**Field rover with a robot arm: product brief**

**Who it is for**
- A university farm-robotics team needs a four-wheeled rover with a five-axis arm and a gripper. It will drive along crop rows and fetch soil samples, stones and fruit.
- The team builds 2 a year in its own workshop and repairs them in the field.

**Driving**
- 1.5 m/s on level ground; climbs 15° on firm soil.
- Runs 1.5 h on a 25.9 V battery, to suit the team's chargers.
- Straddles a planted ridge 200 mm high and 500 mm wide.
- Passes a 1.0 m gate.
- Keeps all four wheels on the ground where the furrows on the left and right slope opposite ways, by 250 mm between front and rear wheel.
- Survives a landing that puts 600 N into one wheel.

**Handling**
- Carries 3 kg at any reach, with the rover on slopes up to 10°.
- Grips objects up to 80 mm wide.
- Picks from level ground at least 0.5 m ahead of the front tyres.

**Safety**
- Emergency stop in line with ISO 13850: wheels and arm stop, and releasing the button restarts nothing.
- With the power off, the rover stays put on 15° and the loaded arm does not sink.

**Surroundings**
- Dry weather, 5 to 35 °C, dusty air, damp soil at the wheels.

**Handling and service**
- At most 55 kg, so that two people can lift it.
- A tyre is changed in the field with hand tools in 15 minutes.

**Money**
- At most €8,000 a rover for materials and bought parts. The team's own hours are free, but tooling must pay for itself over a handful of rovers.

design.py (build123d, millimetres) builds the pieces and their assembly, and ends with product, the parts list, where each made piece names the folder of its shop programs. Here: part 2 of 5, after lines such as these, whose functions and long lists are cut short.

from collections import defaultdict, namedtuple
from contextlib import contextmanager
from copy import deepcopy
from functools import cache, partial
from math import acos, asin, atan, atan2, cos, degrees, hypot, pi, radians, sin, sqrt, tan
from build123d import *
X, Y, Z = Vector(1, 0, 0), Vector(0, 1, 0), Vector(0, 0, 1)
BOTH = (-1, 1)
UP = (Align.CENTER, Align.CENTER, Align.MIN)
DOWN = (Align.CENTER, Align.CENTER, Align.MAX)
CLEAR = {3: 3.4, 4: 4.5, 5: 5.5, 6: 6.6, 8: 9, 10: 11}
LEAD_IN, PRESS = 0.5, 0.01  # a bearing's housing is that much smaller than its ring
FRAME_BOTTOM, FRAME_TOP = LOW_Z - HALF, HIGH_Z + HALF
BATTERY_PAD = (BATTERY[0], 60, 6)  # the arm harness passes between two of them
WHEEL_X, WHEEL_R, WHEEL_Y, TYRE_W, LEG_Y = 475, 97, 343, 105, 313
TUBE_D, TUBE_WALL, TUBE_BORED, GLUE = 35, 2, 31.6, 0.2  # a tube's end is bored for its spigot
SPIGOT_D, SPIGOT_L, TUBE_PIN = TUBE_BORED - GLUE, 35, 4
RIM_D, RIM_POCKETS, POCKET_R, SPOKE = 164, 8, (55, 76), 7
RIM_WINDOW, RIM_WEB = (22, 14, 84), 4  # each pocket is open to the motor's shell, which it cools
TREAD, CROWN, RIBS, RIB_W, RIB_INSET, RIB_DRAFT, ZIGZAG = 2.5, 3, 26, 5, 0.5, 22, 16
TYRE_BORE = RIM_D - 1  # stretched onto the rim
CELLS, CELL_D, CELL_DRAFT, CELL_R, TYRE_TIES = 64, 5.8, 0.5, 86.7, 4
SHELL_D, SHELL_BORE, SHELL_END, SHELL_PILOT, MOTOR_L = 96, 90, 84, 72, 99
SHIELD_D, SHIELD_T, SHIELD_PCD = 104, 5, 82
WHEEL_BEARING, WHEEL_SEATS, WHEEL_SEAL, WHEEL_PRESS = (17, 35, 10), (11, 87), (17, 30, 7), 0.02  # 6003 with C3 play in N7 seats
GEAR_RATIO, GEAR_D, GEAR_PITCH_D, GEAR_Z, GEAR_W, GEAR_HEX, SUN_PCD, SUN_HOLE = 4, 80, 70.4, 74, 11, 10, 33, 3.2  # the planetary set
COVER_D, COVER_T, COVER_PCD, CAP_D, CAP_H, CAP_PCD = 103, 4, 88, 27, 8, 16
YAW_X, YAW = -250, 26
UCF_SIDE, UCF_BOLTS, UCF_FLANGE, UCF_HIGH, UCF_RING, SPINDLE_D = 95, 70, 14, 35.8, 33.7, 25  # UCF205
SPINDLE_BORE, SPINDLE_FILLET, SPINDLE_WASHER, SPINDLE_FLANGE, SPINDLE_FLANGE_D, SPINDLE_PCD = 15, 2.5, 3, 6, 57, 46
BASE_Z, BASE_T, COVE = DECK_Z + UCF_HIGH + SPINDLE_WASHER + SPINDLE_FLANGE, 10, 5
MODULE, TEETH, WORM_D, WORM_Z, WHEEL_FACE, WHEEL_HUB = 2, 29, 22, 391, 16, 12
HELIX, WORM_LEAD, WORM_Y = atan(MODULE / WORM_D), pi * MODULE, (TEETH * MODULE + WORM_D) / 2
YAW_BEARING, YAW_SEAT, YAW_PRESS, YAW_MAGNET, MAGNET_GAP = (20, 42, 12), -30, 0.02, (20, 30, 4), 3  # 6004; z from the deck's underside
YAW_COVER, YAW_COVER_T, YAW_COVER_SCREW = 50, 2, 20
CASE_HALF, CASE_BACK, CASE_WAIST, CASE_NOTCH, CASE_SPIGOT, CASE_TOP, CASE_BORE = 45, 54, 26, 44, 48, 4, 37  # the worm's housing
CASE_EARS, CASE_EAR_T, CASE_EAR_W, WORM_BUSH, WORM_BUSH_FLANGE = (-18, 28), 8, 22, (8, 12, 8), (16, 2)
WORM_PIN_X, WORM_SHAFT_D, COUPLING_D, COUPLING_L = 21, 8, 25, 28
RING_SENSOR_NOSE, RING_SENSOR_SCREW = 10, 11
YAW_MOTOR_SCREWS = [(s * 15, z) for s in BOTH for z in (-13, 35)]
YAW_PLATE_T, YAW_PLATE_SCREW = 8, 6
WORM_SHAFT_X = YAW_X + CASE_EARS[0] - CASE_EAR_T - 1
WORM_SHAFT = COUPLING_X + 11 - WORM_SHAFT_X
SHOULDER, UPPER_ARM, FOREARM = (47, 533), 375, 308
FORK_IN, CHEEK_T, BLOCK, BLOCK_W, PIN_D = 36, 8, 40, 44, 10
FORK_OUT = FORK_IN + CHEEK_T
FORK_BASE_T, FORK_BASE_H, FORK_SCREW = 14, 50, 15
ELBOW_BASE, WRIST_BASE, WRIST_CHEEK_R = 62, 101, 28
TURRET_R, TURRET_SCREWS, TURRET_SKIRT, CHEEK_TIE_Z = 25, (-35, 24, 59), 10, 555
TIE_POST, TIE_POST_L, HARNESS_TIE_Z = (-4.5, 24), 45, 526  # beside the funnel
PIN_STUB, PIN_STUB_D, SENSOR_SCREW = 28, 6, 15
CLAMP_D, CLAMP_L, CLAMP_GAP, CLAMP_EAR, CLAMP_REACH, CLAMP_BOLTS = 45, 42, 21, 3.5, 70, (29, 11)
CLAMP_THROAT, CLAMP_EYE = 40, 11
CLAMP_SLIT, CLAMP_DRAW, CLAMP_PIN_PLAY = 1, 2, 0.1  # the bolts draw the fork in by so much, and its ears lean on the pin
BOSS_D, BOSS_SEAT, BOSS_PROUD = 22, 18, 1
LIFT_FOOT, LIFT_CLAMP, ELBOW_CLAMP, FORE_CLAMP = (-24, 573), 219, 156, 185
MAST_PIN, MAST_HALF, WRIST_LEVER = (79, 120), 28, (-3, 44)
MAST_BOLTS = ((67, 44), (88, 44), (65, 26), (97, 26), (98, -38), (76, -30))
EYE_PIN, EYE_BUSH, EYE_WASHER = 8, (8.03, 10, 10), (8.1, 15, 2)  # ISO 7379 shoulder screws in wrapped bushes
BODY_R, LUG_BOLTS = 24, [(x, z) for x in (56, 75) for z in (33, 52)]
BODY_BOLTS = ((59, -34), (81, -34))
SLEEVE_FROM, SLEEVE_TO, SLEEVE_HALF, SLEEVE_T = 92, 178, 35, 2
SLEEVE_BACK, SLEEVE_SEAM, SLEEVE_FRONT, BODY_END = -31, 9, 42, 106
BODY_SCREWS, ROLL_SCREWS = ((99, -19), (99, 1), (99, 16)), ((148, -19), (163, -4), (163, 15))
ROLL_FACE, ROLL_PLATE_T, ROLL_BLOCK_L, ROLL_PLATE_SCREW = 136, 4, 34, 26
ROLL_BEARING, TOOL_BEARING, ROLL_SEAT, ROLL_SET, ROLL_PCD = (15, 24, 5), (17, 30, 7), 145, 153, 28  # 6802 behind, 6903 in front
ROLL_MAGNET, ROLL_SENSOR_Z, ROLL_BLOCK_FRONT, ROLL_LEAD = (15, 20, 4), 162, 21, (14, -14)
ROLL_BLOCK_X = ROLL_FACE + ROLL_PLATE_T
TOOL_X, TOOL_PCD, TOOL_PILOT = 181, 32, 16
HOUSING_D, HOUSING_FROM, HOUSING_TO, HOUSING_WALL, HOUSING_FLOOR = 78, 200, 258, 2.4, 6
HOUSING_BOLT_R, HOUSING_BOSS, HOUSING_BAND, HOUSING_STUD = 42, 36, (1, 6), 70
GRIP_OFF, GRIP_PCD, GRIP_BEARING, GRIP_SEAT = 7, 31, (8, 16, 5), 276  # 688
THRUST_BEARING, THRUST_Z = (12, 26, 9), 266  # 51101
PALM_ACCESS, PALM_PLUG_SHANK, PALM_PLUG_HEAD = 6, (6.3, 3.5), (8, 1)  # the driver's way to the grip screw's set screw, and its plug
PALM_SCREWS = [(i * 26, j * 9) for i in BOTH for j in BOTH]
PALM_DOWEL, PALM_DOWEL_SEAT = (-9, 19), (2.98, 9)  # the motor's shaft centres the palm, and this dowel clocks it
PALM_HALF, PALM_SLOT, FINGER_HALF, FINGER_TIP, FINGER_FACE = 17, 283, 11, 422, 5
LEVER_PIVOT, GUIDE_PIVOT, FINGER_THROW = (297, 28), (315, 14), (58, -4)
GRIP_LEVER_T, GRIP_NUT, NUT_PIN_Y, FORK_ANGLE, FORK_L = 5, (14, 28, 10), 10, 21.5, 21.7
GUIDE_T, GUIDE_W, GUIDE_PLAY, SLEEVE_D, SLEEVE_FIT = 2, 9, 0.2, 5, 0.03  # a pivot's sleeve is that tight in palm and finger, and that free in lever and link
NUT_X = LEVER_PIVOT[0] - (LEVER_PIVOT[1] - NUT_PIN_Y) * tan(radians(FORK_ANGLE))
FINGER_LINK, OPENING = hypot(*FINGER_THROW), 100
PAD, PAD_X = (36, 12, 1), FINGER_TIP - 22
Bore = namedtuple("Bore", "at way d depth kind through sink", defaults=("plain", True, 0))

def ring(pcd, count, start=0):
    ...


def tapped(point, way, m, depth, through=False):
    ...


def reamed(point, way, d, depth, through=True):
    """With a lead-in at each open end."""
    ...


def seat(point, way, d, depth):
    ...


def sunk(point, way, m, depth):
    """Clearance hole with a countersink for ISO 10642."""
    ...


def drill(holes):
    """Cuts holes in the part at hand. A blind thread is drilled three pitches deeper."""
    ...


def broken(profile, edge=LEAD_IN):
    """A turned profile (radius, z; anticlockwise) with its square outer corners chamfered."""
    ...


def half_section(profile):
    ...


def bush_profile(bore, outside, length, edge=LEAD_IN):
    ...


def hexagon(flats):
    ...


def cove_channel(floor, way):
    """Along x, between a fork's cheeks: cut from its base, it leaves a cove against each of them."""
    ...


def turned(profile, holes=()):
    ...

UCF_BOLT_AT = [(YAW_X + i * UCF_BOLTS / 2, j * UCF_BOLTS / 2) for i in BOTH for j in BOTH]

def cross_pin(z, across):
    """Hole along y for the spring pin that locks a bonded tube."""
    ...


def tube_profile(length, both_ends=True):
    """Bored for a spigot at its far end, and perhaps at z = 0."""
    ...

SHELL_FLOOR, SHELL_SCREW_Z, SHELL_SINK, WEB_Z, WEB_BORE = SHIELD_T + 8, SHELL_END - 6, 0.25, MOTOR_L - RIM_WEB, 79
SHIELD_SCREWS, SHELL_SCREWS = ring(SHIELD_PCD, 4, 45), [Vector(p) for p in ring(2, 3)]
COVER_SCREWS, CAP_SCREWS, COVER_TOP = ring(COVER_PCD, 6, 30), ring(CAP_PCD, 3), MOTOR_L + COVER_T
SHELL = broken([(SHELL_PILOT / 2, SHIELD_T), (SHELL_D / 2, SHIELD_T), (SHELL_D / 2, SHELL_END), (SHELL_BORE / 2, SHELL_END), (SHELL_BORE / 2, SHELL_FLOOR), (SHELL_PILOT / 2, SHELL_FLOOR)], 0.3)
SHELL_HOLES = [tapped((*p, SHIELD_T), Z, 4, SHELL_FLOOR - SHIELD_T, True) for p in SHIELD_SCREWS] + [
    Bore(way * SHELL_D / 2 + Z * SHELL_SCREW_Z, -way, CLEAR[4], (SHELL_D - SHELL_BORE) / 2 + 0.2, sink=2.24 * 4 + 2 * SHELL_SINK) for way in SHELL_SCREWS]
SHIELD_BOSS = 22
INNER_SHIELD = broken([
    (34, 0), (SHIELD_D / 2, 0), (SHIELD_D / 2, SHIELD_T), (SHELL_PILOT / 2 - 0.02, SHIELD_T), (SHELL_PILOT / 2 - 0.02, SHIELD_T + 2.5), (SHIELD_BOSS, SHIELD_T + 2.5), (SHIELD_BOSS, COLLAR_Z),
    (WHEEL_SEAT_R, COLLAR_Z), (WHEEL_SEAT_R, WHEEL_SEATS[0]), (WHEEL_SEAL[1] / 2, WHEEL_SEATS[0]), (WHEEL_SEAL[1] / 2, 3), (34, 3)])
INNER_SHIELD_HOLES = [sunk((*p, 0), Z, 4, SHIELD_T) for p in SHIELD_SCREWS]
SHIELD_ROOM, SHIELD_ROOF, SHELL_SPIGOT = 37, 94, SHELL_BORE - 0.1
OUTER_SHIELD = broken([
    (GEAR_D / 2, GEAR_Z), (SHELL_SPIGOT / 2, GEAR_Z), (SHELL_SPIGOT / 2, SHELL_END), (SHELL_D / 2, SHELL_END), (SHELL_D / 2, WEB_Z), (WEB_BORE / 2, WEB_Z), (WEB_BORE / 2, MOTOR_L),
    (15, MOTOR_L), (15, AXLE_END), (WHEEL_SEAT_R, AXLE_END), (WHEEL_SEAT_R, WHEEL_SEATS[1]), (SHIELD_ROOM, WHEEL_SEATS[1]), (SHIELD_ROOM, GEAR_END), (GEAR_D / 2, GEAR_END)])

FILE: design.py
OUTER_SHIELD_HOLES = [tapped((*p, WEB_Z), -Z, 4, 8) for p in COVER_SCREWS] + [
    tapped(way * SHELL_BORE / 2 + Z * SHELL_SCREW_Z, -way, 4, (SHELL_BORE - GEAR_D) / 2 + 0.2, True) for way in SHELL_SCREWS]
WHEEL_COVER_HOLES = [Bore((*p, COVER_TOP), -Z, CLEAR[4], COVER_T) for p in COVER_SCREWS] + [tapped((*p, COVER_TOP), -Z, 4, COVER_T, True) for p in CAP_SCREWS] + [
    Bore((0, 0, COVER_TOP), -Z, 8, COVER_T)]
HUB_CAP = broken([(0, -3), (3.95, -3), (3.95, 0), (CAP_D / 2, 0), (CAP_D / 2, CAP_H), (0, CAP_H)], 0.8)
HUB_CAP_HOLES = [sunk((x, y, CAP_H), -Z, 4, CAP_H) for x, y in CAP_SCREWS]


def make_motor_shell():
    return turned(SHELL, SHELL_HOLES)


def make_inner_shield():
    return turned(INNER_SHIELD, INNER_SHIELD_HOLES)


def make_outer_shield():
    """Its spigot holds the ring gear; the shell's three screws pass through it and key the ring."""
    with BuildPart() as part:
        revolve(half_section(OUTER_SHIELD), Axis.Z)
        with BuildSketch(Plane.XY.offset(SHIELD_ROOF)):
            Circle(SHIELD_ROOM)
            Circle(SHIELD_BOSS, mode=Mode.SUBTRACT)
        extrude(amount=WHEEL_SEATS[1] - SHIELD_ROOF, mode=Mode.SUBTRACT)
        drill(OUTER_SHIELD_HOLES)
    return part.part


def make_wheel_cover():
    """It clamps the rim's web, and comes off with the motor shut."""
    with BuildPart() as part:
        with BuildSketch(Plane.XY.offset(MOTOR_L)):
            Circle(COVER_D / 2)
        extrude(amount=COVER_T)
        drill(WHEEL_COVER_HOLES)
    return part.part


def make_hub_cap():
    return turned(HUB_CAP, HUB_CAP_HOLES)


@cache
def make_rim():
    bore, dish, web, (wide, low, high) = SHELL_D / 2 + 0.2, SHIELD_D / 2 + 0.4, WEB_BORE / 2 + 0.2, RIM_WINDOW
    with BuildSketch() as pockets:
        Circle(POCKET_R[1])
        Circle(POCKET_R[0], mode=Mode.SUBTRACT)
        with PolarLocations(RIM_D / 2 - 15, RIM_POCKETS, 180 / RIM_POCKETS):
            Rectangle(40, SPOKE, mode=Mode.SUBTRACT)
        fillet(pockets.vertices(), 7)
    with BuildPart() as part:
        revolve(half_section([(dish, 0), (RIM_D / 2, 0), (RIM_D / 2, TYRE_W - 0.6), (RIM_D / 2 - 0.6, TYRE_W), (POCKET_R[1] - 1, TYRE_W), (dish + 2, MOTOR_L),
                              (web, MOTOR_L), (web, WEB_Z), (bore, WEB_Z), (bore, SHIELD_T + 0.3), (dish, SHIELD_T + 0.3)]), Axis.Z)
        extrude(pockets.sketch, TYRE_W, mode=Mode.SUBTRACT)
        with BuildSketch(*[Plane.YZ.rotated((0, 0, 360 * k / RIM_POCKETS)).offset(bore - 2) for k in range(RIM_POCKETS)]):
            Polygon((-wide / 2, low), (wide / 2, low), (wide / 2, high - wide / 2), (0, high), (-wide / 2, high - wide / 2), align=None)
        extrude(amount=14, mode=Mode.SUBTRACT)
        drill([Bore((*p, MOTOR_L), -Z, 4.4, RIM_WEB) for p in COVER_SCREWS])
    return part.part


def tyre_section(rise):
    """The crowned carcass, or the ribs' envelope that much above it."""
    crown = WHEEL_R - TREAD + rise
    with BuildSketch(Plane.XZ) as section:
        with BuildLine():
            Polyline((crown - CROWN, TYRE_W), (TYRE_BORE / 2, TYRE_W), (TYRE_BORE / 2, 0), (crown - CROWN, 0))
            ThreePointArc((crown - CROWN, 0), (crown, TYRE_W / 2), (crown - CROWN, TYRE_W))
        make_face()
    return section.sketch


CELL_WAIST = CELL_D - TYRE_W * tan(radians(CELL_DRAFT))
CELL = [(0, 0), (CELL_D / 2, 0), (CELL_WAIST / 2, TYRE_W / 2), (CELL_D / 2, TYRE_W), (0, TYRE_W)]


@cache
def make_tyre():
    path = [(ZIGZAG / 2 * (-1) ** k, (TYRE_W - 2 * RIB_INSET) * k / 4 + RIB_INSET, WHEEL_R - TREAD / 2 - CROWN * (k / 2 - 1) ** 2) for k in range(5)]
    with BuildPart() as rib:
        for x in (WHEEL_R - TREAD - CROWN - 1.5, WHEEL_R + 0.5):
            flank = lambda s: [(y + s * (RIB_W / 2 + (middle - x) * tan(radians(RIB_DRAFT))), z) for y, z, middle in path]
            with BuildSketch(Plane.YZ.offset(x)):
                Polygon(*flank(1), *flank(-1)[::-1], align=None)
        loft(ruled=True)
        revolve(tyre_section(TREAD), Axis((0, 0, 0), Z), mode=Mode.INTERSECT)
    cell = turned(CELL)
    with BuildPart() as part:
        revolve(tyre_section(0), Axis.Z)
        with PolarLocations(0, RIBS, 180 / RIBS):
            add(rib.part)
        with PolarLocations(CELL_R, CELLS):
            add(cell, mode=Mode.SUBTRACT)
    return deepcopy(part.part)


# ---------------------------------------------------------------- turret and yaw drive

SPINDLE_TOP, SHANK_R, NECK_R = BASE_Z - SPINDLE_FLANGE, SPINDLE_D / 2 - 0.005, YAW_BEARING[0] / 2
SPINDLE_L = round(SPINDLE_TOP - WORM_Z + WHEEL_FACE / 2 + WHEEL_HUB)
YAW_MAGNET_Z = YAW_SEAT + YAW_BEARING[2] + MAGNET_GAP
SPINDLE_STEP = FRAME_TOP + YAW_MAGNET_Z + YAW_MAGNET[2] - SPINDLE_TOP
WHEEL_SET_Z, DOG_D, DOG_L, SPINDLE_SCREWS = -(WHEEL_FACE + WHEEL_HUB) / 2, 4, 3, ring(SPINDLE_PCD, 6)
SPINDLE = broken([(SPINDLE_BORE / 2, -SPINDLE_L), (NECK_R, -SPINDLE_L), (NECK_R, SPINDLE_STEP), (SHANK_R, SPINDLE_STEP), (SHANK_R, 0), (SPINDLE_FLANGE_D / 2, 0),
                  (SPINDLE_FLANGE_D / 2, SPINDLE_FLANGE), (SPINDLE_D / 2, SPINDLE_FLANGE), (SPINDLE_D / 2, SPINDLE_FLANGE + 4), (SPINDLE_BORE / 2, SPINDLE_FLANGE + 4)])
SPINDLE_HOLES = [Bore((x, y, SPINDLE_FLANGE), -Z, CLEAR[5], SPINDLE_FLANGE) for x, y in SPINDLE_SCREWS] + [
    Bore((NECK_R, 0, WORM_Z + WHEEL_SET_Z - SPINDLE_TOP), -X, DOG_D + 0.1, 2 * NECK_R)]  # for the worm wheel's two dog screws
WASHER_BORE = SPINDLE_D / 2 + 0.05
FILLET_WASHER = broken([(WASHER_BORE, 0), (UCF_RING / 2 + 0.5, 0), (UCF_RING / 2 + 0.5, SPINDLE_WASHER), (WASHER_BORE + SPINDLE_FILLET, SPINDLE_WASHER),
                        (WASHER_BORE, SPINDLE_WASHER - SPINDLE_FILLET)], 0.2)
WHEEL_GAP = FRAME_TOP + YAW_SEAT - WORM_Z - WHEEL_FACE / 2
MAGNET_SPACER, WHEEL_SPACER = (bush_profile(2 * NECK_R + 0.1, 26, length, 0.3) for length in (MAGNET_GAP, WHEEL_GAP))


def make_yaw_spindle():
    """Its shank runs into the flange in a fillet. Magnet, bearing and worm wheel are stacked on its neck, against the step."""
    with BuildPart() as part:
        with BuildSketch(Plane.XZ) as section:
            Polygon(*SPINDLE, align=None)
            fillet(section.vertices().sort_by_distance((SHANK_R, 0, 0))[0], SPINDLE_FILLET)
        revolve(axis=Axis.Z)
        drill(SPINDLE_HOLES)
    return part.part


def make_spindle_washer():
    """It bridges the spindle's fillet, and stands on the flange bearing's inner ring."""
    return turned(FILLET_WASHER)


def make_magnet_spacer():
    return turned(MAGNET_SPACER)


def make_worm_wheel_spacer():
    return turned(WHEEL_SPACER)


WORM_ENDS, WORM_AXIS_Z = (CASE_EARS[0] + WORM_BUSH_FLANGE[1] + 0.1, CASE_EARS[1] - WORM_BUSH_FLANGE[1] - 0.1), WORM_Z - FRAME_TOP
SHAFT_R, SHAFT_FLAT, SHAFT_FLAT_L = WORM_SHAFT_D / 2 - 0.02, 3, 10
WORM_SHAFT_PROFILE = broken([(0, 0), (SHAFT_R, 0), (SHAFT_R, WORM_SHAFT), (0, WORM_SHAFT)])
WORM_SHAFT_HOLES = [Bore((0, SHAFT_R, YAW_X + WORM_PIN_X - WORM_SHAFT_X), -Y, 3, 2 * SHAFT_R)]


def make_worm_shaft():
    with BuildPart() as part:
        revolve(half_section(WORM_SHAFT_PROFILE), Axis.Z)
        with Locations((SHAFT_FLAT, 0, WORM_SHAFT)):
            Box(WORM_SHAFT_D, WORM_SHAFT_D, SHAFT_FLAT_L, align=(Align.MIN, Align.CENTER, Align.MAX), mode=Mode.SUBTRACT)
        drill(WORM_SHAFT_HOLES)
    return part.part


CASE_BOTTOM, CASE_EAR_Z = YAW_SEAT, WORM_AXIS_Z - CASE_EAR_W / 2
CASE_X, YAW_SEAT_D = (CASE_EARS[0] - CASE_EAR_T, CASE_EARS[1] + CASE_EAR_T), YAW_BEARING[1] - YAW_PRESS
YAW_SENSOR_Z, YAW_COVER_SCREWS = YAW_MAGNET_Z + YAW_MAGNET[2] / 2, [(i * YAW_COVER_SCREW, j * YAW_COVER_SCREW) for i in BOTH for j in BOTH]
GUARD_T, GUARD_R, GUARD_FLOOR, GUARD_SCREWS = 2, 34, WORM_AXIS_Z - 14, [(x, CASE_BOTTOM + 8) for x in (-15, 15)]


def ring_sensor_holes(face, out, across, wall):
    """The way for the sensor's nose, and the threads for its flange."""
    return [Bore(face, -out, 6, wall + 0.5)] + [tapped(Vector(face) + across * s * RING_SENSOR_SCREW, -out, 3, 6) for s in BOTH]


CASE_THREADS = [tapped((x - YAW_X, y, 0), -Z, 10, 19) for x, y in UCF_BOLT_AT]
CASE_HOLES = [reamed((CASE_X[0], WORM_Y, WORM_AXIS_Z), X, WORM_BUSH[1], CASE_X[1] - CASE_X[0]), *[tapped((x, CASE_BACK, z), -Y, 4, 8) for x, z in GUARD_SCREWS],
              *ring_sensor_holes((0, -CASE_WAIST, YAW_SENSOR_Z), -Y, X, CASE_WAIST - CASE_BORE / 2), *[tapped((*p, CASE_BOTTOM), Z, 4, 8) for p in YAW_COVER_SCREWS]]


def make_worm_housing():
    """On the yaw axis, under the deck. The seats of the spindle's lower bearing and of the worm's bushes lie in this one piece, which so fixes the mesh."""
    with BuildPart() as part:
        with BuildSketch():
            with Locations((0, -CASE_HALF)):
                RectangleRounded(2 * CASE_HALF, CASE_HALF + CASE_BACK, 3, align=(Align.CENTER, Align.MIN))
            with PolarLocations(CASE_WAIST + CASE_NOTCH / 2, 3, 180, 270):
                RectangleRounded(CASE_NOTCH, CASE_NOTCH, 6.5, mode=Mode.SUBTRACT)
        extrude(amount=CASE_BOTTOM)
        with BuildSketch(Plane.XY.offset(CASE_BOTTOM)):
            with Locations((CASE_X[0] + CASE_EAR_T / 2, WORM_Y), (CASE_X[1] - CASE_EAR_T / 2, WORM_Y)):
                Rectangle(CASE_EAR_T, CASE_EAR_W)
        extrude(amount=CASE_EAR_Z - CASE_BOTTOM)
        Cylinder(CASE_SPIGOT / 2, CASE_TOP, align=UP)
        chamfer(part.edges().sort_by(Axis.Z)[-1], LEAD_IN)
        drill([Bore((0, 0, CASE_TOP), -Z, CASE_BORE, CASE_TOP - CASE_BOTTOM), seat((0, 0, CASE_BOTTOM), Z, YAW_SEAT_D, YAW_BEARING[2])])
        drill(CASE_THREADS + CASE_HOLES)
    return part.part


def make_yaw_bearing_cover():
    """It holds the lower bearing's outer ring against the housing's shoulder."""
    with BuildPart() as part:
        with BuildSketch():
            RectangleRounded(YAW_COVER, YAW_COVER, YAW_COVER / 2 - YAW_COVER_SCREW)
            Circle(CASE_BORE / 2, mode=Mode.SUBTRACT)
            with Locations(*YAW_COVER_SCREWS):
                Circle(CLEAR[4] / 2, mode=Mode.SUBTRACT)
        extrude(amount=YAW_COVER_T)
    return part.part


def make_gear_guard():
    """A tray under the housing that keeps fingers and grit out of the mesh, and its grease in."""
    left, right, top = CASE_X[0] - 2, CASE_X[1] + 1, CASE_BOTTOM - 0.5
    with BuildPart() as part:
        for wall, mode in ((GUARD_T, Mode.ADD), (0, Mode.SUBTRACT)):
            with BuildSketch(Plane.XY.offset(GUARD_FLOOR - wall)):
                Circle(GUARD_R + wall)
                with Locations((left - wall, -8 - wall)):
                    Rectangle(right - left + 2 * wall, CASE_BACK + 8 + 2 * wall, align=Align.MIN)
            extrude(amount=top - GUARD_FLOOR + wall, mode=mode)
        with Locations((0, CASE_BACK, top)):
            Box(44, GUARD_T, 16, align=(Align.CENTER, Align.MIN, Align.MIN))
        with Locations((right, WORM_Y, WORM_AXIS_Z - 5)):
            Box(3 * GUARD_T, WORM_SHAFT_D + 2, 30, align=UP, mode=Mode.SUBTRACT)
        drill([Bore((0, 0, GUARD_FLOOR), -Z, 39, GUARD_T)] + [Bore((x, CASE_BACK, z), Y, CLEAR[4], GUARD_T) for x, z in GUARD_SCREWS])
    return part.part


YAW_PLATE_HOLES = [Bore((x, y, YAW_PLATE_T), -Z, CLEAR[4], YAW_PLATE_T) for x, y in YAW_MOTOR_SCREWS] + [
    tapped((s * YAW_PLATE_SCREW, -WORM_AXIS_Z, YAW_PLATE_T / 2), -Y, 5, 11) for s in BOTH]


def make_yaw_motor_plate():
    with BuildPart() as part:
        with BuildSketch():
            with Locations((0, -WORM_AXIS_Z)):
                RectangleRounded(42, 19 - WORM_AXIS_Z, 2, align=(Align.CENTER, Align.MAX))
            Circle(COUPLING_D / 2 + 0.75, mode=Mode.SUBTRACT)
        extrude(amount=YAW_PLATE_T)
        drill(YAW_PLATE_HOLES)
    return part.part


TURRET_BACK, TURRET_FRONT = LIFT_FOOT[0] - TURRET_R, SHOULDER[0] + TURRET_R
TURRET_SCREW_Z = BASE_Z + BASE_T / 2
TURRET_BASE_HOLES = [tapped((x, y, 0), Z, 5, BASE_T, True) for x, y in SPINDLE_SCREWS] + [
    tapped((x, s * FORK_IN, BASE_T / 2), Y * -s, 5, 10) for x in TURRET_SCREWS for s in BOTH] + [Bore((TIE_POST[0], s * TIE_POST[1], 0), Z, TUBE_PIN, BASE_T) for s in BOTH]


def make_turret_base():
    with BuildPart() as part:
        with BuildSketch():
            with Locations(((TURRET_BACK + TURRET_FRONT) / 2, 0)):
                RectangleRounded(TURRET_FRONT - TURRET_BACK, 2 * FORK_IN, 1)
        extrude(amount=BASE_T + COVE)
        extrude(cove_channel(BASE_T, 1), TURRET_FRONT, both=True, mode=Mode.SUBTRACT)
        drill([seat((0, 0, 0), Z, SPINDLE_D + 0.2, BASE_T), *TURRET_BASE_HOLES])
    return part.part


def cheek_holes(pivot, screws):
    """The bush's seat, the angle sensor's threads, and fixing holes countersunk from both faces, so that left and right are alike."""
    return [reamed((*pivot, CHEEK_T), -Z, PIN_D + 2, CHEEK_T), *[tapped((pivot[0], pivot[1] + s * SENSOR_SCREW, CHEEK_T), -Z, 3, CHEEK_T, True) for s in BOTH],
            *[sunk((*p, z), way, 5, CHEEK_T) for p in screws for z, way in ((CHEEK_T, -Z), (0, Z))]]


TURRET_CHEEK_HOLES = cheek_holes(SHOULDER, [(x, TURRET_SCREW_Z) for x in TURRET_SCREWS]) + [reamed((*LIFT_FOOT, CHEEK_T), -Z, BOSS_SEAT, CHEEK_T)]


def make_turret_cheek():
    low, waist = BASE_Z - TURRET_SKIRT, LIFT_FOOT[0] + TURRET_R
    with BuildPart() as part:
        with BuildSketch() as outline:
            Polygon((TURRET_BACK, low), (TURRET_FRONT, low), (TURRET_FRONT, SHOULDER[1]), (SHOULDER[0], SHOULDER[1]), (SHOULDER[0], SHOULDER[1] + 10),
                    (waist, SHOULDER[1] + 10), (waist, LIFT_FOOT[1]), (TURRET_BACK, LIFT_FOOT[1]), align=None)
            with Locations(SHOULDER, LIFT_FOOT):
                Circle(TURRET_R)
            fillet([v for v in outline.vertices() if abs(v.Y - SHOULDER[1] - 10) < 0.1], 10)
            fillet(outline.vertices().group_by(Axis.Y)[0], 3)
        extrude(amount=CHEEK_T)
        drill(TURRET_CHEEK_HOLES)
    return part.part


FUNNEL_H = 50


def make_cable_funnel():
    throat, r = SPINDLE_BORE / 2 + 0.5, SPINDLE_D / 2
    with BuildPart() as part:
        revolve(half_section([(throat, -5), (r - 0.5, -5), (r - 0.1, -4.5), (r - 0.1, 0), (r + 1.5, 0), (r + 1.5, 8), (18.5, FUNNEL_H), (16, FUNNEL_H), (throat, 4)]), Axis.Z)
    return part.part

# ---------------------------------------------------------------- upper arm and forearm

UPPER_TUBE, FORE_TUBE = UPPER_ARM - ELBOW_BASE - BLOCK / 2, FOREARM - WRIST_BASE - BLOCK / 2
UPPER_TUBE_PROFILE, FORE_TUBE_PROFILE = tube_profile(UPPER_TUBE), tube_profile(FORE_TUBE)
UPPER_TUBE_HOLES, FORE_TUBE_HOLES = ([cross_pin(z, TUBE_D) for z in (SPIGOT_L / 2, length - SPIGOT_L / 2)] for length in (UPPER_TUBE, FORE_TUBE))


def make_upper_tube():
    return turned(UPPER_TUBE_PROFILE, UPPER_TUBE_HOLES)


def make_forearm_tube():
    return turned(FORE_TUBE_PROFILE, FORE_TUBE_HOLES)


SPIGOT_BORE, SPIGOT_LEAD = 20, 1
ROOT_BORE = [Bore((0, 0, BLOCK / 2 + SPIGOT_L), -Z, SPIGOT_BORE, SPIGOT_L + 4, "flat", False)]
ROOT_HOLES = [tapped((BLOCK / 2, 0, 0), -X, 6, BLOCK / 2 - 3.5, True), reamed((0, BLOCK_W / 2, 0), -Y, PIN_D, BLOCK_W), cross_pin((BLOCK + SPIGOT_L) / 2, SPIGOT_D)]


def make_root_block():
    """The inner end of a link: it holds the joint pin, and its spigot is bonded into the tube."""
    with BuildPart() as part:
        with BuildSketch():
            RectangleRounded(BLOCK, BLOCK_W, 3)
        extrude(amount=BLOCK / 2, both=True)
        with Locations((0, 0, BLOCK / 2)):
            Cylinder(SPIGOT_D / 2, SPIGOT_L, align=UP)
        chamfer(part.edges().sort_by(Axis.Z)[-1], SPIGOT_LEAD)
        drill(ROOT_BORE + ROOT_HOLES)
    return part.part


FORK_BORE = [Bore((0, 0, SPIGOT_L), -Z, SPIGOT_BORE, SPIGOT_L + FORK_BASE_T)]
FORK_BASE_HOLES = [cross_pin(SPIGOT_L / 2, SPIGOT_D)] + [tapped((i * FORK_SCREW, j * FORK_IN, -FORK_BASE_T / 2), Y * -j, 5, 10) for i in BOTH for j in BOTH]


def make_fork_base():
    with BuildPart() as part:
        with BuildSketch():
            RectangleRounded(FORK_BASE_H, 2 * FORK_IN, 2)
        extrude(amount=-FORK_BASE_T - COVE)
        extrude(cove_channel(-FORK_BASE_T, -1), FORK_BASE_H, both=True, mode=Mode.SUBTRACT)
        Cylinder(SPIGOT_D / 2, SPIGOT_L, align=UP)
        chamfer(part.edges().sort_by(Axis.Z)[-1], SPIGOT_LEAD)
        drill(FORK_BORE + FORK_BASE_HOLES)
    return part.part


def fork_screws(base):
    return [(FORK_BASE_T / 2 - base, s * FORK_SCREW) for s in BOTH]


ELBOW_CHEEK_HOLES = cheek_holes((0, 0), fork_screws(ELBOW_BASE))
WRIST_CHEEK_HOLES = cheek_holes((0, 0), fork_screws(WRIST_BASE)) + [
    Bore((x, y, CHEEK_T), -Z, d, CHEEK_T) for d, places in ((5, ring(40, 4, 45)), (10, [(-29, 9)])) for x, y in places]


def fork_cheek(base, radius):
    with BuildSketch() as outline:
        Circle(radius)
        Rectangle(base, 2 * radius, align=(Align.MAX, Align.CENTER))
        fillet(outline.vertices().group_by(Axis.X)[0], 2)
    return outline.sketch


def make_elbow_cheek():
    with BuildPart() as part:
        extrude(fork_cheek(ELBOW_BASE, FORK_BASE_H / 2), CHEEK_T)
        drill(ELBOW_CHEEK_HOLES)
    return part.part


WRIST_WINDOW = (-62, 0)


def make_wrist_cheek():
    with BuildPart() as part:
        extrude(fork_cheek(WRIST_BASE, WRIST_CHEEK_R), CHEEK_T)
        with Locations(WRIST_WINDOW):
            Cylinder(16, CHEEK_T, align=UP, mode=Mode.SUBTRACT)  # way for the wires
        drill(WRIST_CHEEK_HOLES)
    return part.part


CLAMP_FORK = CLAMP_GAP + CLAMP_DRAW
CLAMP_HALF = CLAMP_FORK / 2 + CLAMP_EAR
CLAMP_BORE = TUBE_D + 0.04
CLAMP_HOLES = [Bore((CLAMP_BOLTS[0], CLAMP_HALF, s * CLAMP_BOLTS[1]), -Y, CLEAR[5], 2 * CLAMP_HALF) for s in BOTH] + [
    reamed((CLAMP_REACH, CLAMP_HALF, 0), -Y, EYE_PIN + CLAMP_PIN_PLAY, 2 * CLAMP_HALF)]


def make_actuator_clamp():
    """A split collar whose ears reach out as the actuator's fork. Its bolts take 4 N m; the jaws meet at the throat before the ears reach the eye."""
    eye, neck = CLAMP_EYE, CLAMP_THROAT + 2
    with BuildPart() as part:
        with BuildSketch() as plan:
            Circle(CLAMP_D / 2)
            Rectangle(CLAMP_REACH + eye, 2 * CLAMP_HALF, align=(Align.MIN, Align.CENTER))
            fillet([v for v in plan.vertices() if 0 < v.X < CLAMP_D / 2], 12)
            Rectangle(CLAMP_REACH, CLAMP_SLIT, align=(Align.MIN, Align.CENTER), mode=Mode.SUBTRACT)
            with Locations((CLAMP_THROAT, 0)):
                RectangleRounded(CLAMP_REACH, CLAMP_FORK, 6.5, align=(Align.MIN, Align.CENTER), mode=Mode.SUBTRACT)
        extrude(amount=CLAMP_L / 2, both=True)
        with BuildSketch(Plane.XZ) as side:
            edge = [(-CLAMP_D, CLAMP_L / 2), (neck, CLAMP_L / 2), (neck + 10, eye), (CLAMP_REACH, eye)]
            Polygon(*[(x, -z) for x, z in edge], *edge[::-1], align=None)
            with Locations((CLAMP_REACH, 0)):
                Circle(eye)
            fillet([v for v in side.vertices() if abs(v.X - neck - 10) < 0.1], 10)
        extrude(amount=CLAMP_D, both=True, mode=Mode.INTERSECT)
        drill([*(seat((0, 0, s * CLAMP_L / 2), Z * -s, CLAMP_BORE, CLAMP_L / 2) for s in BOTH), *CLAMP_HOLES])
    return part.part


PIN_R, PIN_FLAT, FLAT_W, PIN_END = PIN_D / 2 - 0.02, 4, 9, FORK_OUT + 1
MAGNET_SEAT, MAGNET_DEEP = 6.05, 2.5
JOINT_PIN = broken([(MAGNET_SEAT / 2, -PIN_END), (PIN_R, -PIN_END), (PIN_R, PIN_END), (PIN_STUB_D / 2, PIN_END), (PIN_STUB_D / 2, PIN_END + PIN_STUB),
                    (0, PIN_END + PIN_STUB), (0, MAGNET_DEEP - PIN_END), (MAGNET_SEAT / 2, MAGNET_DEEP - PIN_END)])
JOINT_SPACER = bush_profile(PIN_D + 0.2, 27, FORK_IN - 1 - BLOCK_W / 2 - 0.1)
PIN_COLLAR = bush_profile(PIN_STUB_D - 0.1, 17, 9, 1)
PIN_SLEEVE = bush_profile(PIN_STUB_D + 0.05, 15, PIN_STUB + 2)
PIN_SLEEVE_HOLES = [Bore((7.5, 0, z), -X, 3, 15) for z in (9, 21)]
BOSS_L, BOSS_FIT = FORK_IN - CLAMP_GAP / 2, BOSS_SEAT + 0.05
FOOT_BOSS = broken([(EYE_PIN / 2, -CHEEK_T - BOSS_PROUD), (BOSS_FIT / 2, -CHEEK_T - BOSS_PROUD), (BOSS_FIT / 2, 0), (BOSS_D / 2, 0), (BOSS_D / 2, BOSS_L), (EYE_PIN / 2, BOSS_L)])


def make_joint_pin():
    """A flat takes the set screw; the sensor's magnet lies in the far end."""
    with BuildPart() as part:
        revolve(half_section(JOINT_PIN), Axis.Z)
        with Locations((PIN_FLAT, 0, 0)):
            Box(5, PIN_D, FLAT_W, align=(Align.MIN, Align.CENTER, Align.CENTER), mode=Mode.SUBTRACT)
    return part.part


def make_joint_spacer():
    return turned(JOINT_SPACER)


def make_pin_collar():
    return turned(PIN_COLLAR)


def make_pin_sleeve():
    return turned(PIN_SLEEVE, PIN_SLEEVE_HOLES)


def make_foot_boss():
    """Pressed into a turret cheek, it carries the shoulder actuator's pin close beside the eye."""
    return turned(FOOT_BOSS)


MAST_SPLIT, LEVER_CHEEK_T = 0.5, MAST_HALF - CLAMP_GAP / 2


def mast_holes(side):
    return [reamed((*MAST_PIN, side * MAST_HALF), Z * -side, EYE_BUSH[1], LEVER_CHEEK_T)]


@cache
def make_mast_right():
    """Half of the wrist actuator's post, which clamps round the forearm; z runs outward from the split."""
    x, y = MAST_PIN
    with BuildPart() as part:
        with BuildSketch(Plane.XY.offset(MAST_SPLIT)) as outline:
            Polygon((52, -20), (72, -48), (108, -48), (116, -26), (110, 24), (108, 62), (x + 17, 72), (x + 15, y + 24), (x - 20, y + 24), (x - 21, 62), (52, 24), align=None)
            fillet(outline.vertices(), 9)
            with Locations(*MAST_BOLTS):
                Circle(2.3, mode=Mode.SUBTRACT)
        extrude(amount=MAST_HALF - MAST_SPLIT)
        chamfer(part.faces().sort_by(Axis.Z)[-1].outer_wire().edges(), 3)
        Cylinder(TUBE_D / 2, 300, rotation=(0, 90, 0), mode=Mode.SUBTRACT)
        with Locations((x, 76, 0)):
            Box(80, 80, CLAMP_GAP / 2, align=(Align.CENTER, Align.MIN, Align.MIN), mode=Mode.SUBTRACT)
        with Locations(*[(*p, MAST_HALF) for p in MAST_BOLTS[2:4] + MAST_BOLTS[5:]]):
            Cylinder(5.5, 7, align=DOWN, mode=Mode.SUBTRACT)
        drill(mast_holes(1))
    return part.part


def make_mast_left():
    with BuildPart() as part:
        add(make_mast_right())
        mirror(about=Plane.XY, mode=Mode.REPLACE)
    return part.part


# ---------------------------------------------------------------- wrist and gripper
# These pieces have z along the hand from the wrist pin, and x toward its front.

SLEEVE_IN, PILOT = SLEEVE_HALF - SLEEVE_T, 2.7
FRONT_R, ROLL_CAN, ROLL_MOTOR_L, ROLL_BRAKE = 16, 36, 96.5, (32, 20)


def sleeve_section(inset, front):
    """The outline round the roll bracket and its cover, or with an inset the room inside them."""
    back = SLEEVE_BACK + inset
    with BuildSketch() as section:
        with Locations((back, 0)):
            Rectangle(front - back, 2 * (SLEEVE_HALF - inset), align=(Align.MIN, Align.CENTER))
        fillet(section.vertices().group_by(Axis.X)[0], 2 * SLEEVE_T - inset + (inset > SLEEVE_T))
        fillet(section.vertices().group_by(Axis.X)[-1], FRONT_R - inset if front > 30 else 2)
    return section.sketch


def make_wrist_body():
    """It hangs on the wrist pin and clamps the roll motor."""
    hub = 14
    with BuildPart() as part:
        with BuildSketch(Plane.XZ) as side:
            Polygon((hub, 0), (BODY_R, 22), (BODY_R, SLEEVE_FROM), (-BODY_R, SLEEVE_FROM), (-BODY_R, 22), (-hub, 0), align=None)
            Circle(hub)
        extrude(amount=BLOCK_W / 2, both=True)
        with BuildSketch(Plane.XZ):
            with Locations((BODY_R - 10, 44)):
                RectangleRounded(46, 43, 6, align=Align.MIN)  # lug between the lever cheeks
            with Locations((-41, 50)):
                RectangleRounded(26, 40, 3, align=Align.MIN)  # clamp ears
        extrude(amount=CLAMP_GAP / 2, both=True)
        extrude(Pos(0, 0, SLEEVE_FROM) * sleeve_section(SLEEVE_T + 0.1, SLEEVE_FRONT - SLEEVE_T - 0.1), BODY_END - SLEEVE_FROM)
        revolve(half_section([(0, 13), (16.3, 19), (ROLL_CAN / 2 + 0.1, 21), (ROLL_CAN / 2 + 0.1, BODY_END), (0, BODY_END)]), Axis.Z, mode=Mode.SUBTRACT)
        with Locations((0, 0, 40)):
            Box(50, 2, BODY_END, align=(Align.MAX, Align.CENTER, Align.MIN), mode=Mode.SUBTRACT)  # clamp slit
        with BuildSketch(Plane.XY.offset(25)):
            SlotCenterPoint((0.9 * ROLL_LEAD[0], 0.9 * ROLL_LEAD[1]), ROLL_LEAD, 4.4)  # groove for the roll sensor's lead
        extrude(amount=BODY_END, mode=Mode.SUBTRACT)
        drill([Bore((0, BLOCK_W, 0), -Y, PIN_D + 0.1, 2 * BLOCK_W), Bore((0, 0, -hub), Z, 5, 10), Bore((-30, 0, 24), X, 12, 22)]
              + [Bore((n, BLOCK_W, t), -Y, 4.6, 2 * BLOCK_W) for t, n in (*LUG_BOLTS, *BODY_BOLTS)]
              + [Bore((n, s * SLEEVE_IN, t), Y * -s, PILOT, 12) for t, n in BODY_SCREWS for s in BOTH])
    return part.part


LEVER_CHEEK_HOLES = [reamed((*WRIST_LEVER, 0), Z, EYE_BUSH[1], LEVER_CHEEK_T)]


def make_lever_cheek():
    with BuildPart() as part:
        with BuildSketch():
            with Locations((-19, BODY_R + 0.3)):
                RectangleRounded(107, 38, 13, align=Align.MIN)
        extrude(amount=LEVER_CHEEK_T)
        chamfer(part.edges().filter_by(Plane.XY), 2)
        drill(LEVER_CHEEK_HOLES + [Bore((*p, 0), Z, 4.6, LEVER_CHEEK_T) for p in LUG_BOLTS])
    return part.part


SLEEVE_SCREWS = (*BODY_SCREWS, *ROLL_SCREWS)
BRACKET_HOLES = [(t, n, 4.5) for t, n in SLEEVE_SCREWS if n < SLEEVE_SEAM] + [(134, n, 3) for n in (-20, -10, 0)]


def make_roll_bracket():
    with BuildPart() as part:
        with BuildSketch(Plane.XY.offset(SLEEVE_FROM)):
            add(sleeve_section(0, SLEEVE_FRONT))
            with Locations((SLEEVE_BACK + SLEEVE_T, 0)):
                RectangleRounded(100, 2 * SLEEVE_IN, SLEEVE_T, align=(Align.MIN, Align.CENTER), mode=Mode.SUBTRACT)
            with Locations((SLEEVE_SEAM, 0)):
                Rectangle(100, 100, align=(Align.MIN, Align.CENTER), mode=Mode.SUBTRACT)
        extrude(amount=SLEEVE_TO - SLEEVE_FROM)
        drill([Bore((n, SLEEVE_HALF, t), -Y, d, 2 * SLEEVE_HALF) for t, n, d in BRACKET_HOLES])
    return part.part


def make_roll_cover():
    with BuildPart() as part:
        with BuildSketch(Plane.XY.offset(SLEEVE_FROM)):
            add(sleeve_section(0, SLEEVE_FRONT))
            add(sleeve_section(SLEEVE_T, SLEEVE_FRONT - SLEEVE_T), mode=Mode.SUBTRACT)
            with Locations((SLEEVE_SEAM + 0.4, 0)):
                Rectangle(100, 100, align=(Align.MAX, Align.CENTER), mode=Mode.SUBTRACT)
        extrude(amount=SLEEVE_TO - SLEEVE_FROM)
        drill([Bore((n, SLEEVE_HALF, t), -Y, 4.4, 2 * SLEEVE_HALF) for t, n in SLEEVE_SCREWS if n > SLEEVE_SEAM])
    return part.part


ROLL_MOTOR_SCREWS = ring(ROLL_PCD, 4, 45)
ROLL_PLATE_HOLES = [sunk((x, y, ROLL_PLATE_T), -Z, 3, ROLL_PLATE_T) for x, y in ROLL_MOTOR_SCREWS] + [
    Bore((0, s * ROLL_PLATE_SCREW, ROLL_PLATE_T), -Z, CLEAR[4], ROLL_PLATE_T) for s in BOTH] + [Bore((0, 0, ROLL_PLATE_T), -Z, 22.25, ROLL_PLATE_T)]


def make_roll_motor_plate():
    with BuildPart() as part:
        with BuildSketch():
            RectangleRounded(40, 2 * SLEEVE_IN - 2, 6)
        extrude(amount=ROLL_PLATE_T)
        drill(ROLL_PLATE_HOLES)
    return part.part


ROLL_BLOCK_END, ROLL_BORE, ROLL_SEAT_D, TOOL_SEAT_D = ROLL_BLOCK_X + ROLL_BLOCK_L, 21, ROLL_BEARING[1] - PRESS, TOOL_BEARING[1] - PRESS
TOOL_SEAT, TOOL_RELIEF, ROLL_STEP = ROLL_BLOCK_END - TOOL_BEARING[2], (26, 1), ROLL_SENSOR_Z + ROLL_MAGNET[2] / 2
ROLL_BLOCK_HOLES = [tapped((0, s * ROLL_PLATE_SCREW, ROLL_BLOCK_X), Z, 4, 10) for s in BOTH] + [Bore((ROLL_BLOCK_FRONT, 0, ROLL_SET), -X, 6, 13)] + [
    tapped((n, s * SLEEVE_IN, t), Y * -s, 4, 8) for t, n in ROLL_SCREWS for s in BOTH] + ring_sensor_holes((ROLL_BLOCK_FRONT, 0, ROLL_SENSOR_Z), X, Y, ROLL_BLOCK_FRONT - ROLL_BORE / 2)


def make_roll_block():
    with BuildPart() as part:
        with BuildSketch(Plane.XY.offset(ROLL_BLOCK_X)):
            with Locations((ROLL_BLOCK_FRONT, 0)):
                RectangleRounded(ROLL_BLOCK_FRONT - SLEEVE_BACK - SLEEVE_T - 1, 2 * SLEEVE_IN, 3, align=(Align.MAX, Align.CENTER))
            Circle(ROLL_BORE / 2, mode=Mode.SUBTRACT)
        extrude(amount=ROLL_BLOCK_L)
        drill([seat((0, 0, ROLL_BLOCK_X), Z, ROLL_SEAT_D, ROLL_SEAT + ROLL_BEARING[2] - ROLL_BLOCK_X), seat((0, 0, ROLL_BLOCK_END), -Z, TOOL_SEAT_D, TOOL_BEARING[2])])
        drill([Bore((0, 0, TOOL_SEAT), -Z, *TOOL_RELIEF), *ROLL_BLOCK_HOLES])
    return part.part


ROLL_R, TOOL_R, ROLL_GROOVE, TOOL_SCREWS = ROLL_BEARING[0] / 2, TOOL_BEARING[0] / 2, 14.3, ring(TOOL_PCD, 4, 45)
D_BORE, D_FLAT = 8.02, 3  # takes the motor's 8 mm D-shaft
ROLL_SPINDLE = broken([
    (D_BORE / 2, ROLL_BLOCK_X + 1), (ROLL_R, ROLL_BLOCK_X + 1), (ROLL_R, ROLL_SEAT - 1.1), (ROLL_GROOVE / 2, ROLL_SEAT - 1.1), (ROLL_GROOVE / 2, ROLL_SEAT), (ROLL_R, ROLL_SEAT),  # DIN 471 groove
    (ROLL_R, ROLL_STEP), (TOOL_R, ROLL_STEP), (TOOL_R, ROLL_BLOCK_END), (TOOL_R + 1.5, ROLL_BLOCK_END), (TOOL_R + 1.5, TOOL_X - 6), (21, TOOL_X - 6), (21, TOOL_X),
    (TOOL_PILOT / 2, TOOL_X), (TOOL_PILOT / 2, TOOL_X + 2), (D_BORE / 2, TOOL_X + 2)])
ROLL_SPINDLE_HOLES = [tapped((x, y, TOOL_X), -Z, 4, 6, True) for x, y in TOOL_SCREWS] + [tapped((ROLL_R, 0, ROLL_SET), -X, 4, ROLL_R - D_FLAT, True)]


def make_roll_spindle():
    """The sensor's magnet is bonded against its step on the bench, and passes the block's bore with it."""
    return turned(ROLL_SPINDLE, ROLL_SPINDLE_HOLES)


HOUSING_BOLTS, LID_T, LID_FLOOR, LID_INLET = ring(2 * HOUSING_BOLT_R, 4, 45), 4, 6, TOOL_X + 10.5
LID_R, LID_SCREW, GRIP_FACE = HOUSING_D / 2 - 2, (0, 2 - HOUSING_D / 2, LID_INLET), HOUSING_TO - HOUSING_FLOOR
GRIP_SCREWS = [(x + GRIP_OFF, y) for x, y in ring(GRIP_PCD, 4, 45)]


def housing_section():
    with BuildSketch() as section:
        Circle(HOUSING_D / 2)
        with Locations(*HOUSING_BOLTS):
            Circle(5.5)
        fillet(section.vertices(), 2)
    return section.sketch


def make_grip_lid():
    with BuildPart() as part:
        with Locations((0, 0, TOOL_X)):
            Cylinder(LID_R, HOUSING_FROM - TOOL_X, align=UP)
        chamfer(part.edges().sort_by(Axis.Z)[0], 1.5)
        extrude(Pos(0, 0, HOUSING_FROM) * housing_section(), -LID_T)
        drill([Bore((0, 0, TOOL_X + LID_FLOOR), Z, HOUSING_D - 9, 20)])
        with Locations((0, 1 - LID_R, TOOL_X + LID_FLOOR)):
            Box(9, 11, 9, align=(Align.CENTER, Align.MIN, Align.MIN))  # boss for the screw in its side
        drill([Bore((0, 0, TOOL_X), Z, TOOL_PILOT + 0.3, LID_FLOOR), Bore((-HOUSING_D / 2, 0, LID_INLET), X, 7, 10), Bore(LID_SCREW, Y, PILOT, 12)]
              + [Bore((x, y, TOOL_X), Z, 4.6, LID_FLOOR) for x, y in TOOL_SCREWS] + [Bore((x, y, HOUSING_FROM), -Z, 4.6, LID_T) for x, y in HOUSING_BOLTS])
    return part.part


def make_grip_housing():
    with BuildPart() as part:
        with Locations((0, 0, HOUSING_FROM)):
            Cylinder(HOUSING_D / 2, HOUSING_TO - HOUSING_FROM, align=UP)
        chamfer(part.edges().sort_by(Axis.Z)[-1], 4)
        extrude(Pos(0, 0, HOUSING_FROM) * housing_section(), HOUSING_BOSS)
        (proud, wide), r = HOUSING_BAND, HOUSING_D / 2
        revolve(half_section([(r - 1, HOUSING_FROM), (r + proud, HOUSING_FROM), (r + proud, HOUSING_FROM + wide), (r - 1, HOUSING_FROM + wide + proud + 1)]), Axis.Z)  # band round the mouth
        drill([Bore((0, 0, GRIP_FACE), -Z, HOUSING_D - 2 * HOUSING_WALL, 60), Bore((0, 0, GRIP_FACE), Z, 12.4, HOUSING_FLOOR)]
              + [Bore((x, y, HOUSING_FROM), Z, 4.6, HOUSING_BOSS) for x, y in HOUSING_BOLTS]
              + [Bore((x, y, HOUSING_FROM + HOUSING_BOSS), Z, 8.4, 30) for x, y in HOUSING_BOLTS]
              + [sunk((x, y, HOUSING_TO), -Z, 3, HOUSING_FLOOR) for x, y in GRIP_SCREWS]
              + [Bore((n, w, GRIP_FACE), Z, 3.9, HOUSING_FLOOR) for w, n in PALM_SCREWS]
              + [Bore((*PALM_DOWEL, HOUSING_TO), -Z, CLEAR[3], HOUSING_FLOOR, sink=CLEAR[3] + 2 * LEAD_IN)])
    return part.part


LEVER_SLOT, SLEEVE_SEAT, SLEEVE_RUN = GRIP_LEVER_T + 0.6, SLEEVE_D - SLEEVE_FIT, SLEEVE_D + SLEEVE_FIT
PALM_SIDE, THRUST_END, THRUST_ROOM = 32, THRUST_Z + THRUST_BEARING[2], THRUST_BEARING[1] + 1
PALM_HOLES = [reamed((-FINGER_HALF, s * y, z), X, SLEEVE_SEAT, 2 * FINGER_HALF) for z, y in (LEVER_PIVOT, GUIDE_PIVOT) for s in BOTH] + [
    reamed((*PALM_DOWEL, HOUSING_TO), Z, *PALM_DOWEL_SEAT, through=False)]
GREASE_HOLE = (0, -PALM_SIDE, THRUST_Z + 3)  # leads to the thrust bearing; a screw plugs it


def make_palm():
    (t, w), (guide_t, guide_w) = LEVER_PIVOT, GUIDE_PIVOT
    with BuildPart() as part:
        with BuildSketch(Plane.XY.offset(HOUSING_TO)):
            RectangleRounded(2 * PALM_HALF, 2 * PALM_SIDE, 7)
        extrude(amount=PALM_SLOT + 6 - HOUSING_TO)
        chamfer(part.edges().group_by(Axis.Z)[-1], 4)
        with BuildSketch(Plane.YZ) as nose:
            edge = [(PALM_SIDE, HOUSING_TO + 5), (PALM_SIDE, PALM_SLOT), (w + 7, t - 6), (w + 7, t + 4), (guide_w + 5, guide_t + 6)]
            Polygon(*edge, *[(-y, z) for y, z in edge[::-1]], align=None)
            fillet([v for v in nose.vertices() if v.Y > PALM_SLOT + 1], 5)
        extrude(amount=FINGER_HALF, both=True)
        with Locations((0, 0, PALM_SLOT)):
            Box(LEVER_SLOT, 100, 50, align=UP, mode=Mode.SUBTRACT)
            Box(GRIP_NUT[0] + 0.6, GRIP_NUT[1] + 0.6, 50, align=UP, mode=Mode.SUBTRACT)
        drill([Bore((0, 0, HOUSING_TO), Z, THRUST_ROOM, THRUST_END - HOUSING_TO), seat((0, 0, THRUST_END), Z, GRIP_BEARING[1] - PRESS, GRIP_SEAT + GRIP_BEARING[2] - THRUST_END)])
        drill([Bore((0, 0, HOUSING_TO), Z, 13, 30), Bore(GREASE_HOLE, Y, PILOT, PALM_SIDE), Bore(ACCESS_HOLE, X, PALM_ACCESS, PALM_HALF)]
              + [Bore((n, y, HOUSING_TO), Z, PILOT, 13) for y, n in PALM_SCREWS] + PALM_HOLES)
    return part.part


def nut_travel(opening):
    swing = asin((opening / 2 - FINGER_FACE + PAD[2] + FINGER_THROW[1]) / FINGER_LINK) - atan2(FINGER_THROW[1], FINGER_THROW[0])
    return round(LEVER_PIVOT[0] + (LEVER_PIVOT[1] - NUT_PIN_Y) * tan(swing - radians(FORK_ANGLE)) - NUT_X, 2)


GRIP_HUB, GRIP_SET, GRIP_END, GRIP_TIP, STOP_PIN = HOUSING_TO + 0.5, THRUST_Z - 3.2, 311, 317, 2.5
GRIP_THREAD, STOP_PIN_Z = GRIP_SEAT + GRIP_BEARING[2] + 3, NUT_X + nut_travel(OPENING) + (GRIP_NUT[2] + STOP_PIN) / 2
GRIP_COLLAR, THRUST_R = 9.5, THRUST_BEARING[0] / 2
ACCESS_HOLE = (-PALM_HALF, 0, GRIP_SET)  # in the palm's back
GRIP_SCREW = broken([
    (3.01, GRIP_HUB), (GRIP_COLLAR, GRIP_HUB), (GRIP_COLLAR, THRUST_Z), (THRUST_R, THRUST_Z), (THRUST_R, GRIP_SEAT - 0.5), (5.2, GRIP_SEAT - 0.5), (5.2, GRIP_SEAT), (4, GRIP_SEAT),
    (4, GRIP_THREAD - 3), (3.1, GRIP_THREAD - 3), (3.1, GRIP_THREAD), (4, GRIP_THREAD), (4, GRIP_END), (3.1, GRIP_END), (3.1, GRIP_TIP), (0, GRIP_TIP), (0, GRIP_SEAT - 2), (3.01, GRIP_SEAT - 2)])
GRIP_SCREW_HOLES = [tapped((GRIP_COLLAR, 0, GRIP_SET), -X, 4, GRIP_COLLAR - 2.2, True), Bore((0, 3.1, STOP_PIN_Z), -Y, STOP_PIN, 6.2)]


def make_grip_screw():
    return turned(GRIP_SCREW, GRIP_SCREW_HOLES)


GRIP_NUT_THREAD = [tapped((0, 0, GRIP_NUT[2] / 2), -Z, 8, GRIP_NUT[2], True)]
GRIP_NUT_HOLES = [reamed((GRIP_NUT[0] / 2, s * NUT_PIN_Y, 0), -X, 2.98, GRIP_NUT[0]) for s in BOTH]


def make_grip_nut():
    with BuildPart() as part:
        with BuildSketch():
            RectangleRounded(*GRIP_NUT[:2], 1)
            with GridLocations(0, GRIP_NUT[1] + 1.2, 1, 2):
                RectangleRounded(GRIP_LEVER_T + 1.6, 18, 1.6, mode=Mode.SUBTRACT)
        extrude(amount=GRIP_NUT[2] / 2, both=True)
        drill(GRIP_NUT_THREAD + GRIP_NUT_HOLES)
    return part.part


GRIP_LEVER_HOLES = [reamed((*p, GRIP_LEVER_T), -Z, SLEEVE_RUN, GRIP_LEVER_T) for p in ((0, 0), FINGER_THROW)]


def make_grip_lever():
    """About its pivot: the long arm carries the finger, the fork takes the nut's pin."""
    with BuildPart() as part:
        with BuildSketch() as outline:
            with Locations(Pos(FINGER_THROW[0] / 2, FINGER_THROW[1] / 2) * Rot(0, 0, degrees(atan2(FINGER_THROW[1], FINGER_THROW[0])))):
                SlotCenterToCenter(FINGER_LINK, 10)
            with Locations(Rot(0, 0, -90 - FORK_ANGLE)):
                RectangleRounded(FORK_L, 8.4, 1, align=(Align.MIN, Align.CENTER))
                Circle(6)
                with Locations((LEVER_PIVOT[1] - NUT_PIN_Y + 5, 0)):
                    SlotCenterToCenter(11, 3.15, mode=Mode.SUBTRACT)
        extrude(amount=GRIP_LEVER_T)
        drill(GRIP_LEVER_HOLES)
    return part.part


GUIDE_LINK_HOLES = [Bore((s * FINGER_LINK / 2, 0, GUIDE_T), -Z, SLEEVE_RUN, GUIDE_T, "ream", sink=SLEEVE_RUN + 0.3) for s in BOTH]


def make_guide_link():
    with BuildPart() as part:
        with BuildSketch():
            SlotCenterToCenter(FINGER_LINK, GUIDE_W)
        extrude(amount=GUIDE_T)
        drill(GUIDE_LINK_HOLES)
    return part.part


# The pivots' bolts clamp only the sleeves, on which levers and links turn
LEVER_GRIP, GUIDE_GRIP = 2 * FINGER_HALF + GUIDE_PLAY, 2 * (FINGER_HALF + GUIDE_T + GUIDE_PLAY)
LEVER_SLEEVE, GUIDE_SLEEVE = (bush_profile(3.1, SLEEVE_D, length, 0.2) for length in (LEVER_GRIP, GUIDE_GRIP))
FINGER_PIN, FINGER_GUIDE = ((t + FINGER_THROW[0], w + FINGER_THROW[1]) for t, w in (LEVER_PIVOT, GUIDE_PIVOT))
FINGER_HOLES = [reamed((*p, -FINGER_HALF), Z, SLEEVE_SEAT, 2 * FINGER_HALF) for p in (FINGER_PIN, FINGER_GUIDE)]


def make_lever_sleeve():
    return turned(LEVER_SLEEVE)


def make_guide_sleeve():
    return turned(GUIDE_SLEEVE)


def make_finger():
    """x runs along the hand, y away from the other finger."""
    t, w = FINGER_PIN
    with BuildPart() as part:
        with BuildSketch() as outline:
            Polygon((t - 6, w + 6), (t - 6, w - 6), (t + 10, FINGER_FACE), (FINGER_TIP, FINGER_FACE), (FINGER_TIP, FINGER_FACE + 12), (t + 20, w + 6), align=None)
            fillet(outline.vertices(), 3)
        extrude(amount=FINGER_HALF, both=True)
        with BuildSketch(Plane.XZ):
            edge = [(t - 6, FINGER_HALF), (t + 23, FINGER_HALF), (t + 32, FINGER_HALF - 3), (FINGER_TIP - 2, FINGER_HALF - 3), (FINGER_TIP, FINGER_HALF - 5)]
            Polygon(*[(x, -z) for x, z in edge], *edge[::-1], align=None)
        extrude(amount=2 * w, both=True, mode=Mode.INTERSECT)
        with Locations((t + 7, w, 0)):
            Box(30, 50, LEVER_SLOT, align=(Align.MAX, Align.CENTER, Align.CENTER), mode=Mode.SUBTRACT)
        drill(FINGER_HOLES)
    return part.part


def rubber_pad(length, width, thick):
    with BuildPart() as part:
        with BuildSketch():
            RectangleRounded(length, width, 3)
        extrude(amount=thick)
    return part.part


def make_finger_pad():
    return rubber_pad(*PAD)


def make_battery_pad():
    return rubber_pad(*BATTERY_PAD)


# ---------------------------------------------------------------- bought parts

# Head diameter, head height, hexagon key
HEADS = {
    "ISO7380": {3: (5.7, 1.65, 2), 4: (7.6, 2.2, 2.5), 5: (9.5, 2.75, 3), 8: (14, 4.4, 5), 10: (17.5, 5.5, 6)},
    "ISO4762": {3: (5.5, 3, 2.5), 4: (7, 4, 3), 5: (8.5, 5, 4), 6: (10, 6, 5), 8: (13, 8, 6), 10: (16, 10, 8)},
    "ISO10642": {3: (6.72, 1.86, 2), 4: (8.96, 2.48, 2.5), 5: (11.2, 3.1, 3)},
    "ISO4026": {4: (4, 0, 2), 6: (6, 0, 3)},
    "TAPPING": {3.5: (7, 2.6, 2)},
}
NUTS = {3: (5.5, 2.4, 4), 4: (7, 3.2, 5), 5: (8, 4.7, 6.2), 6: (10, 5.2, 7), 8: (13, 6.8, 9.2), 10: (16, 8.4, 11)}  # across flats, height, height with insert


def make_screw(standard, m, length):
    head, high, key = HEADS[standard][m]
    top = {"ISO7380": [(m / 2, 0), (head / 2, 0), (head / 2, 0.2 * high), (0.4 * head, 0.65 * high), (0.24 * head, high), (0, high)],
           "ISO10642": [(m / 2, -high), (head / 2, 0), (0, 0)], "ISO4026": [(m / 2, 0), (0, 0)]}.get(
        standard, [(m / 2, 0), (head / 2, 0), (head / 2, 0.85 * high), (0.45 * head, high), (0, high)])
    with BuildPart() as part:
        revolve(half_section([(0, -length), (0.38 * m, -length), (m / 2, 0.12 * m - length), *top]), Axis.Z)
        with BuildSketch(Plane.XY.offset(top[-1][1])):
            RegularPolygon(key / 2, 6, major_radius=False)
        extrude(amount=-0.4 * m, mode=Mode.SUBTRACT)
    return part.part


def make_dog_screw():
    """ISO 4028 M6 x 10; z = 0 is the shoulder behind the dog."""
    with BuildPart() as part:
        revolve(half_section(broken([(0, -DOG_L), (DOG_D / 2, -DOG_L), (DOG_D / 2, 0), (3, 0), (3, 10 - DOG_L), (0, 10 - DOG_L)], 0.3)), Axis.Z)
        with BuildSketch(Plane.XY.offset(10 - DOG_L)):
            RegularPolygon(1.5, 6, major_radius=False)
        extrude(amount=-3.5, mode=Mode.SUBTRACT)
    return part.part


SHOULDER_THREAD = 11


def make_shoulder_screw(length):
    """ISO 7379, 8 mm with M6. Its ground shoulder spans the whole fork, and the nut is drawn tight against its end."""
    r, tip = EYE_PIN / 2 - 0.015, -length - SHOULDER_THREAD
    with BuildPart() as part:
        revolve(half_section(broken([(0, tip), (3, tip), (3, -length), (r, -length), (r, 0), (6.5, 0), (6.5, 5.5), (0, 5.5)], 0.3)), Axis.Z)
        extrude(Pos(0, 0, 5.5) * hexagon(4), -3.3, mode=Mode.SUBTRACT)
    return part.part
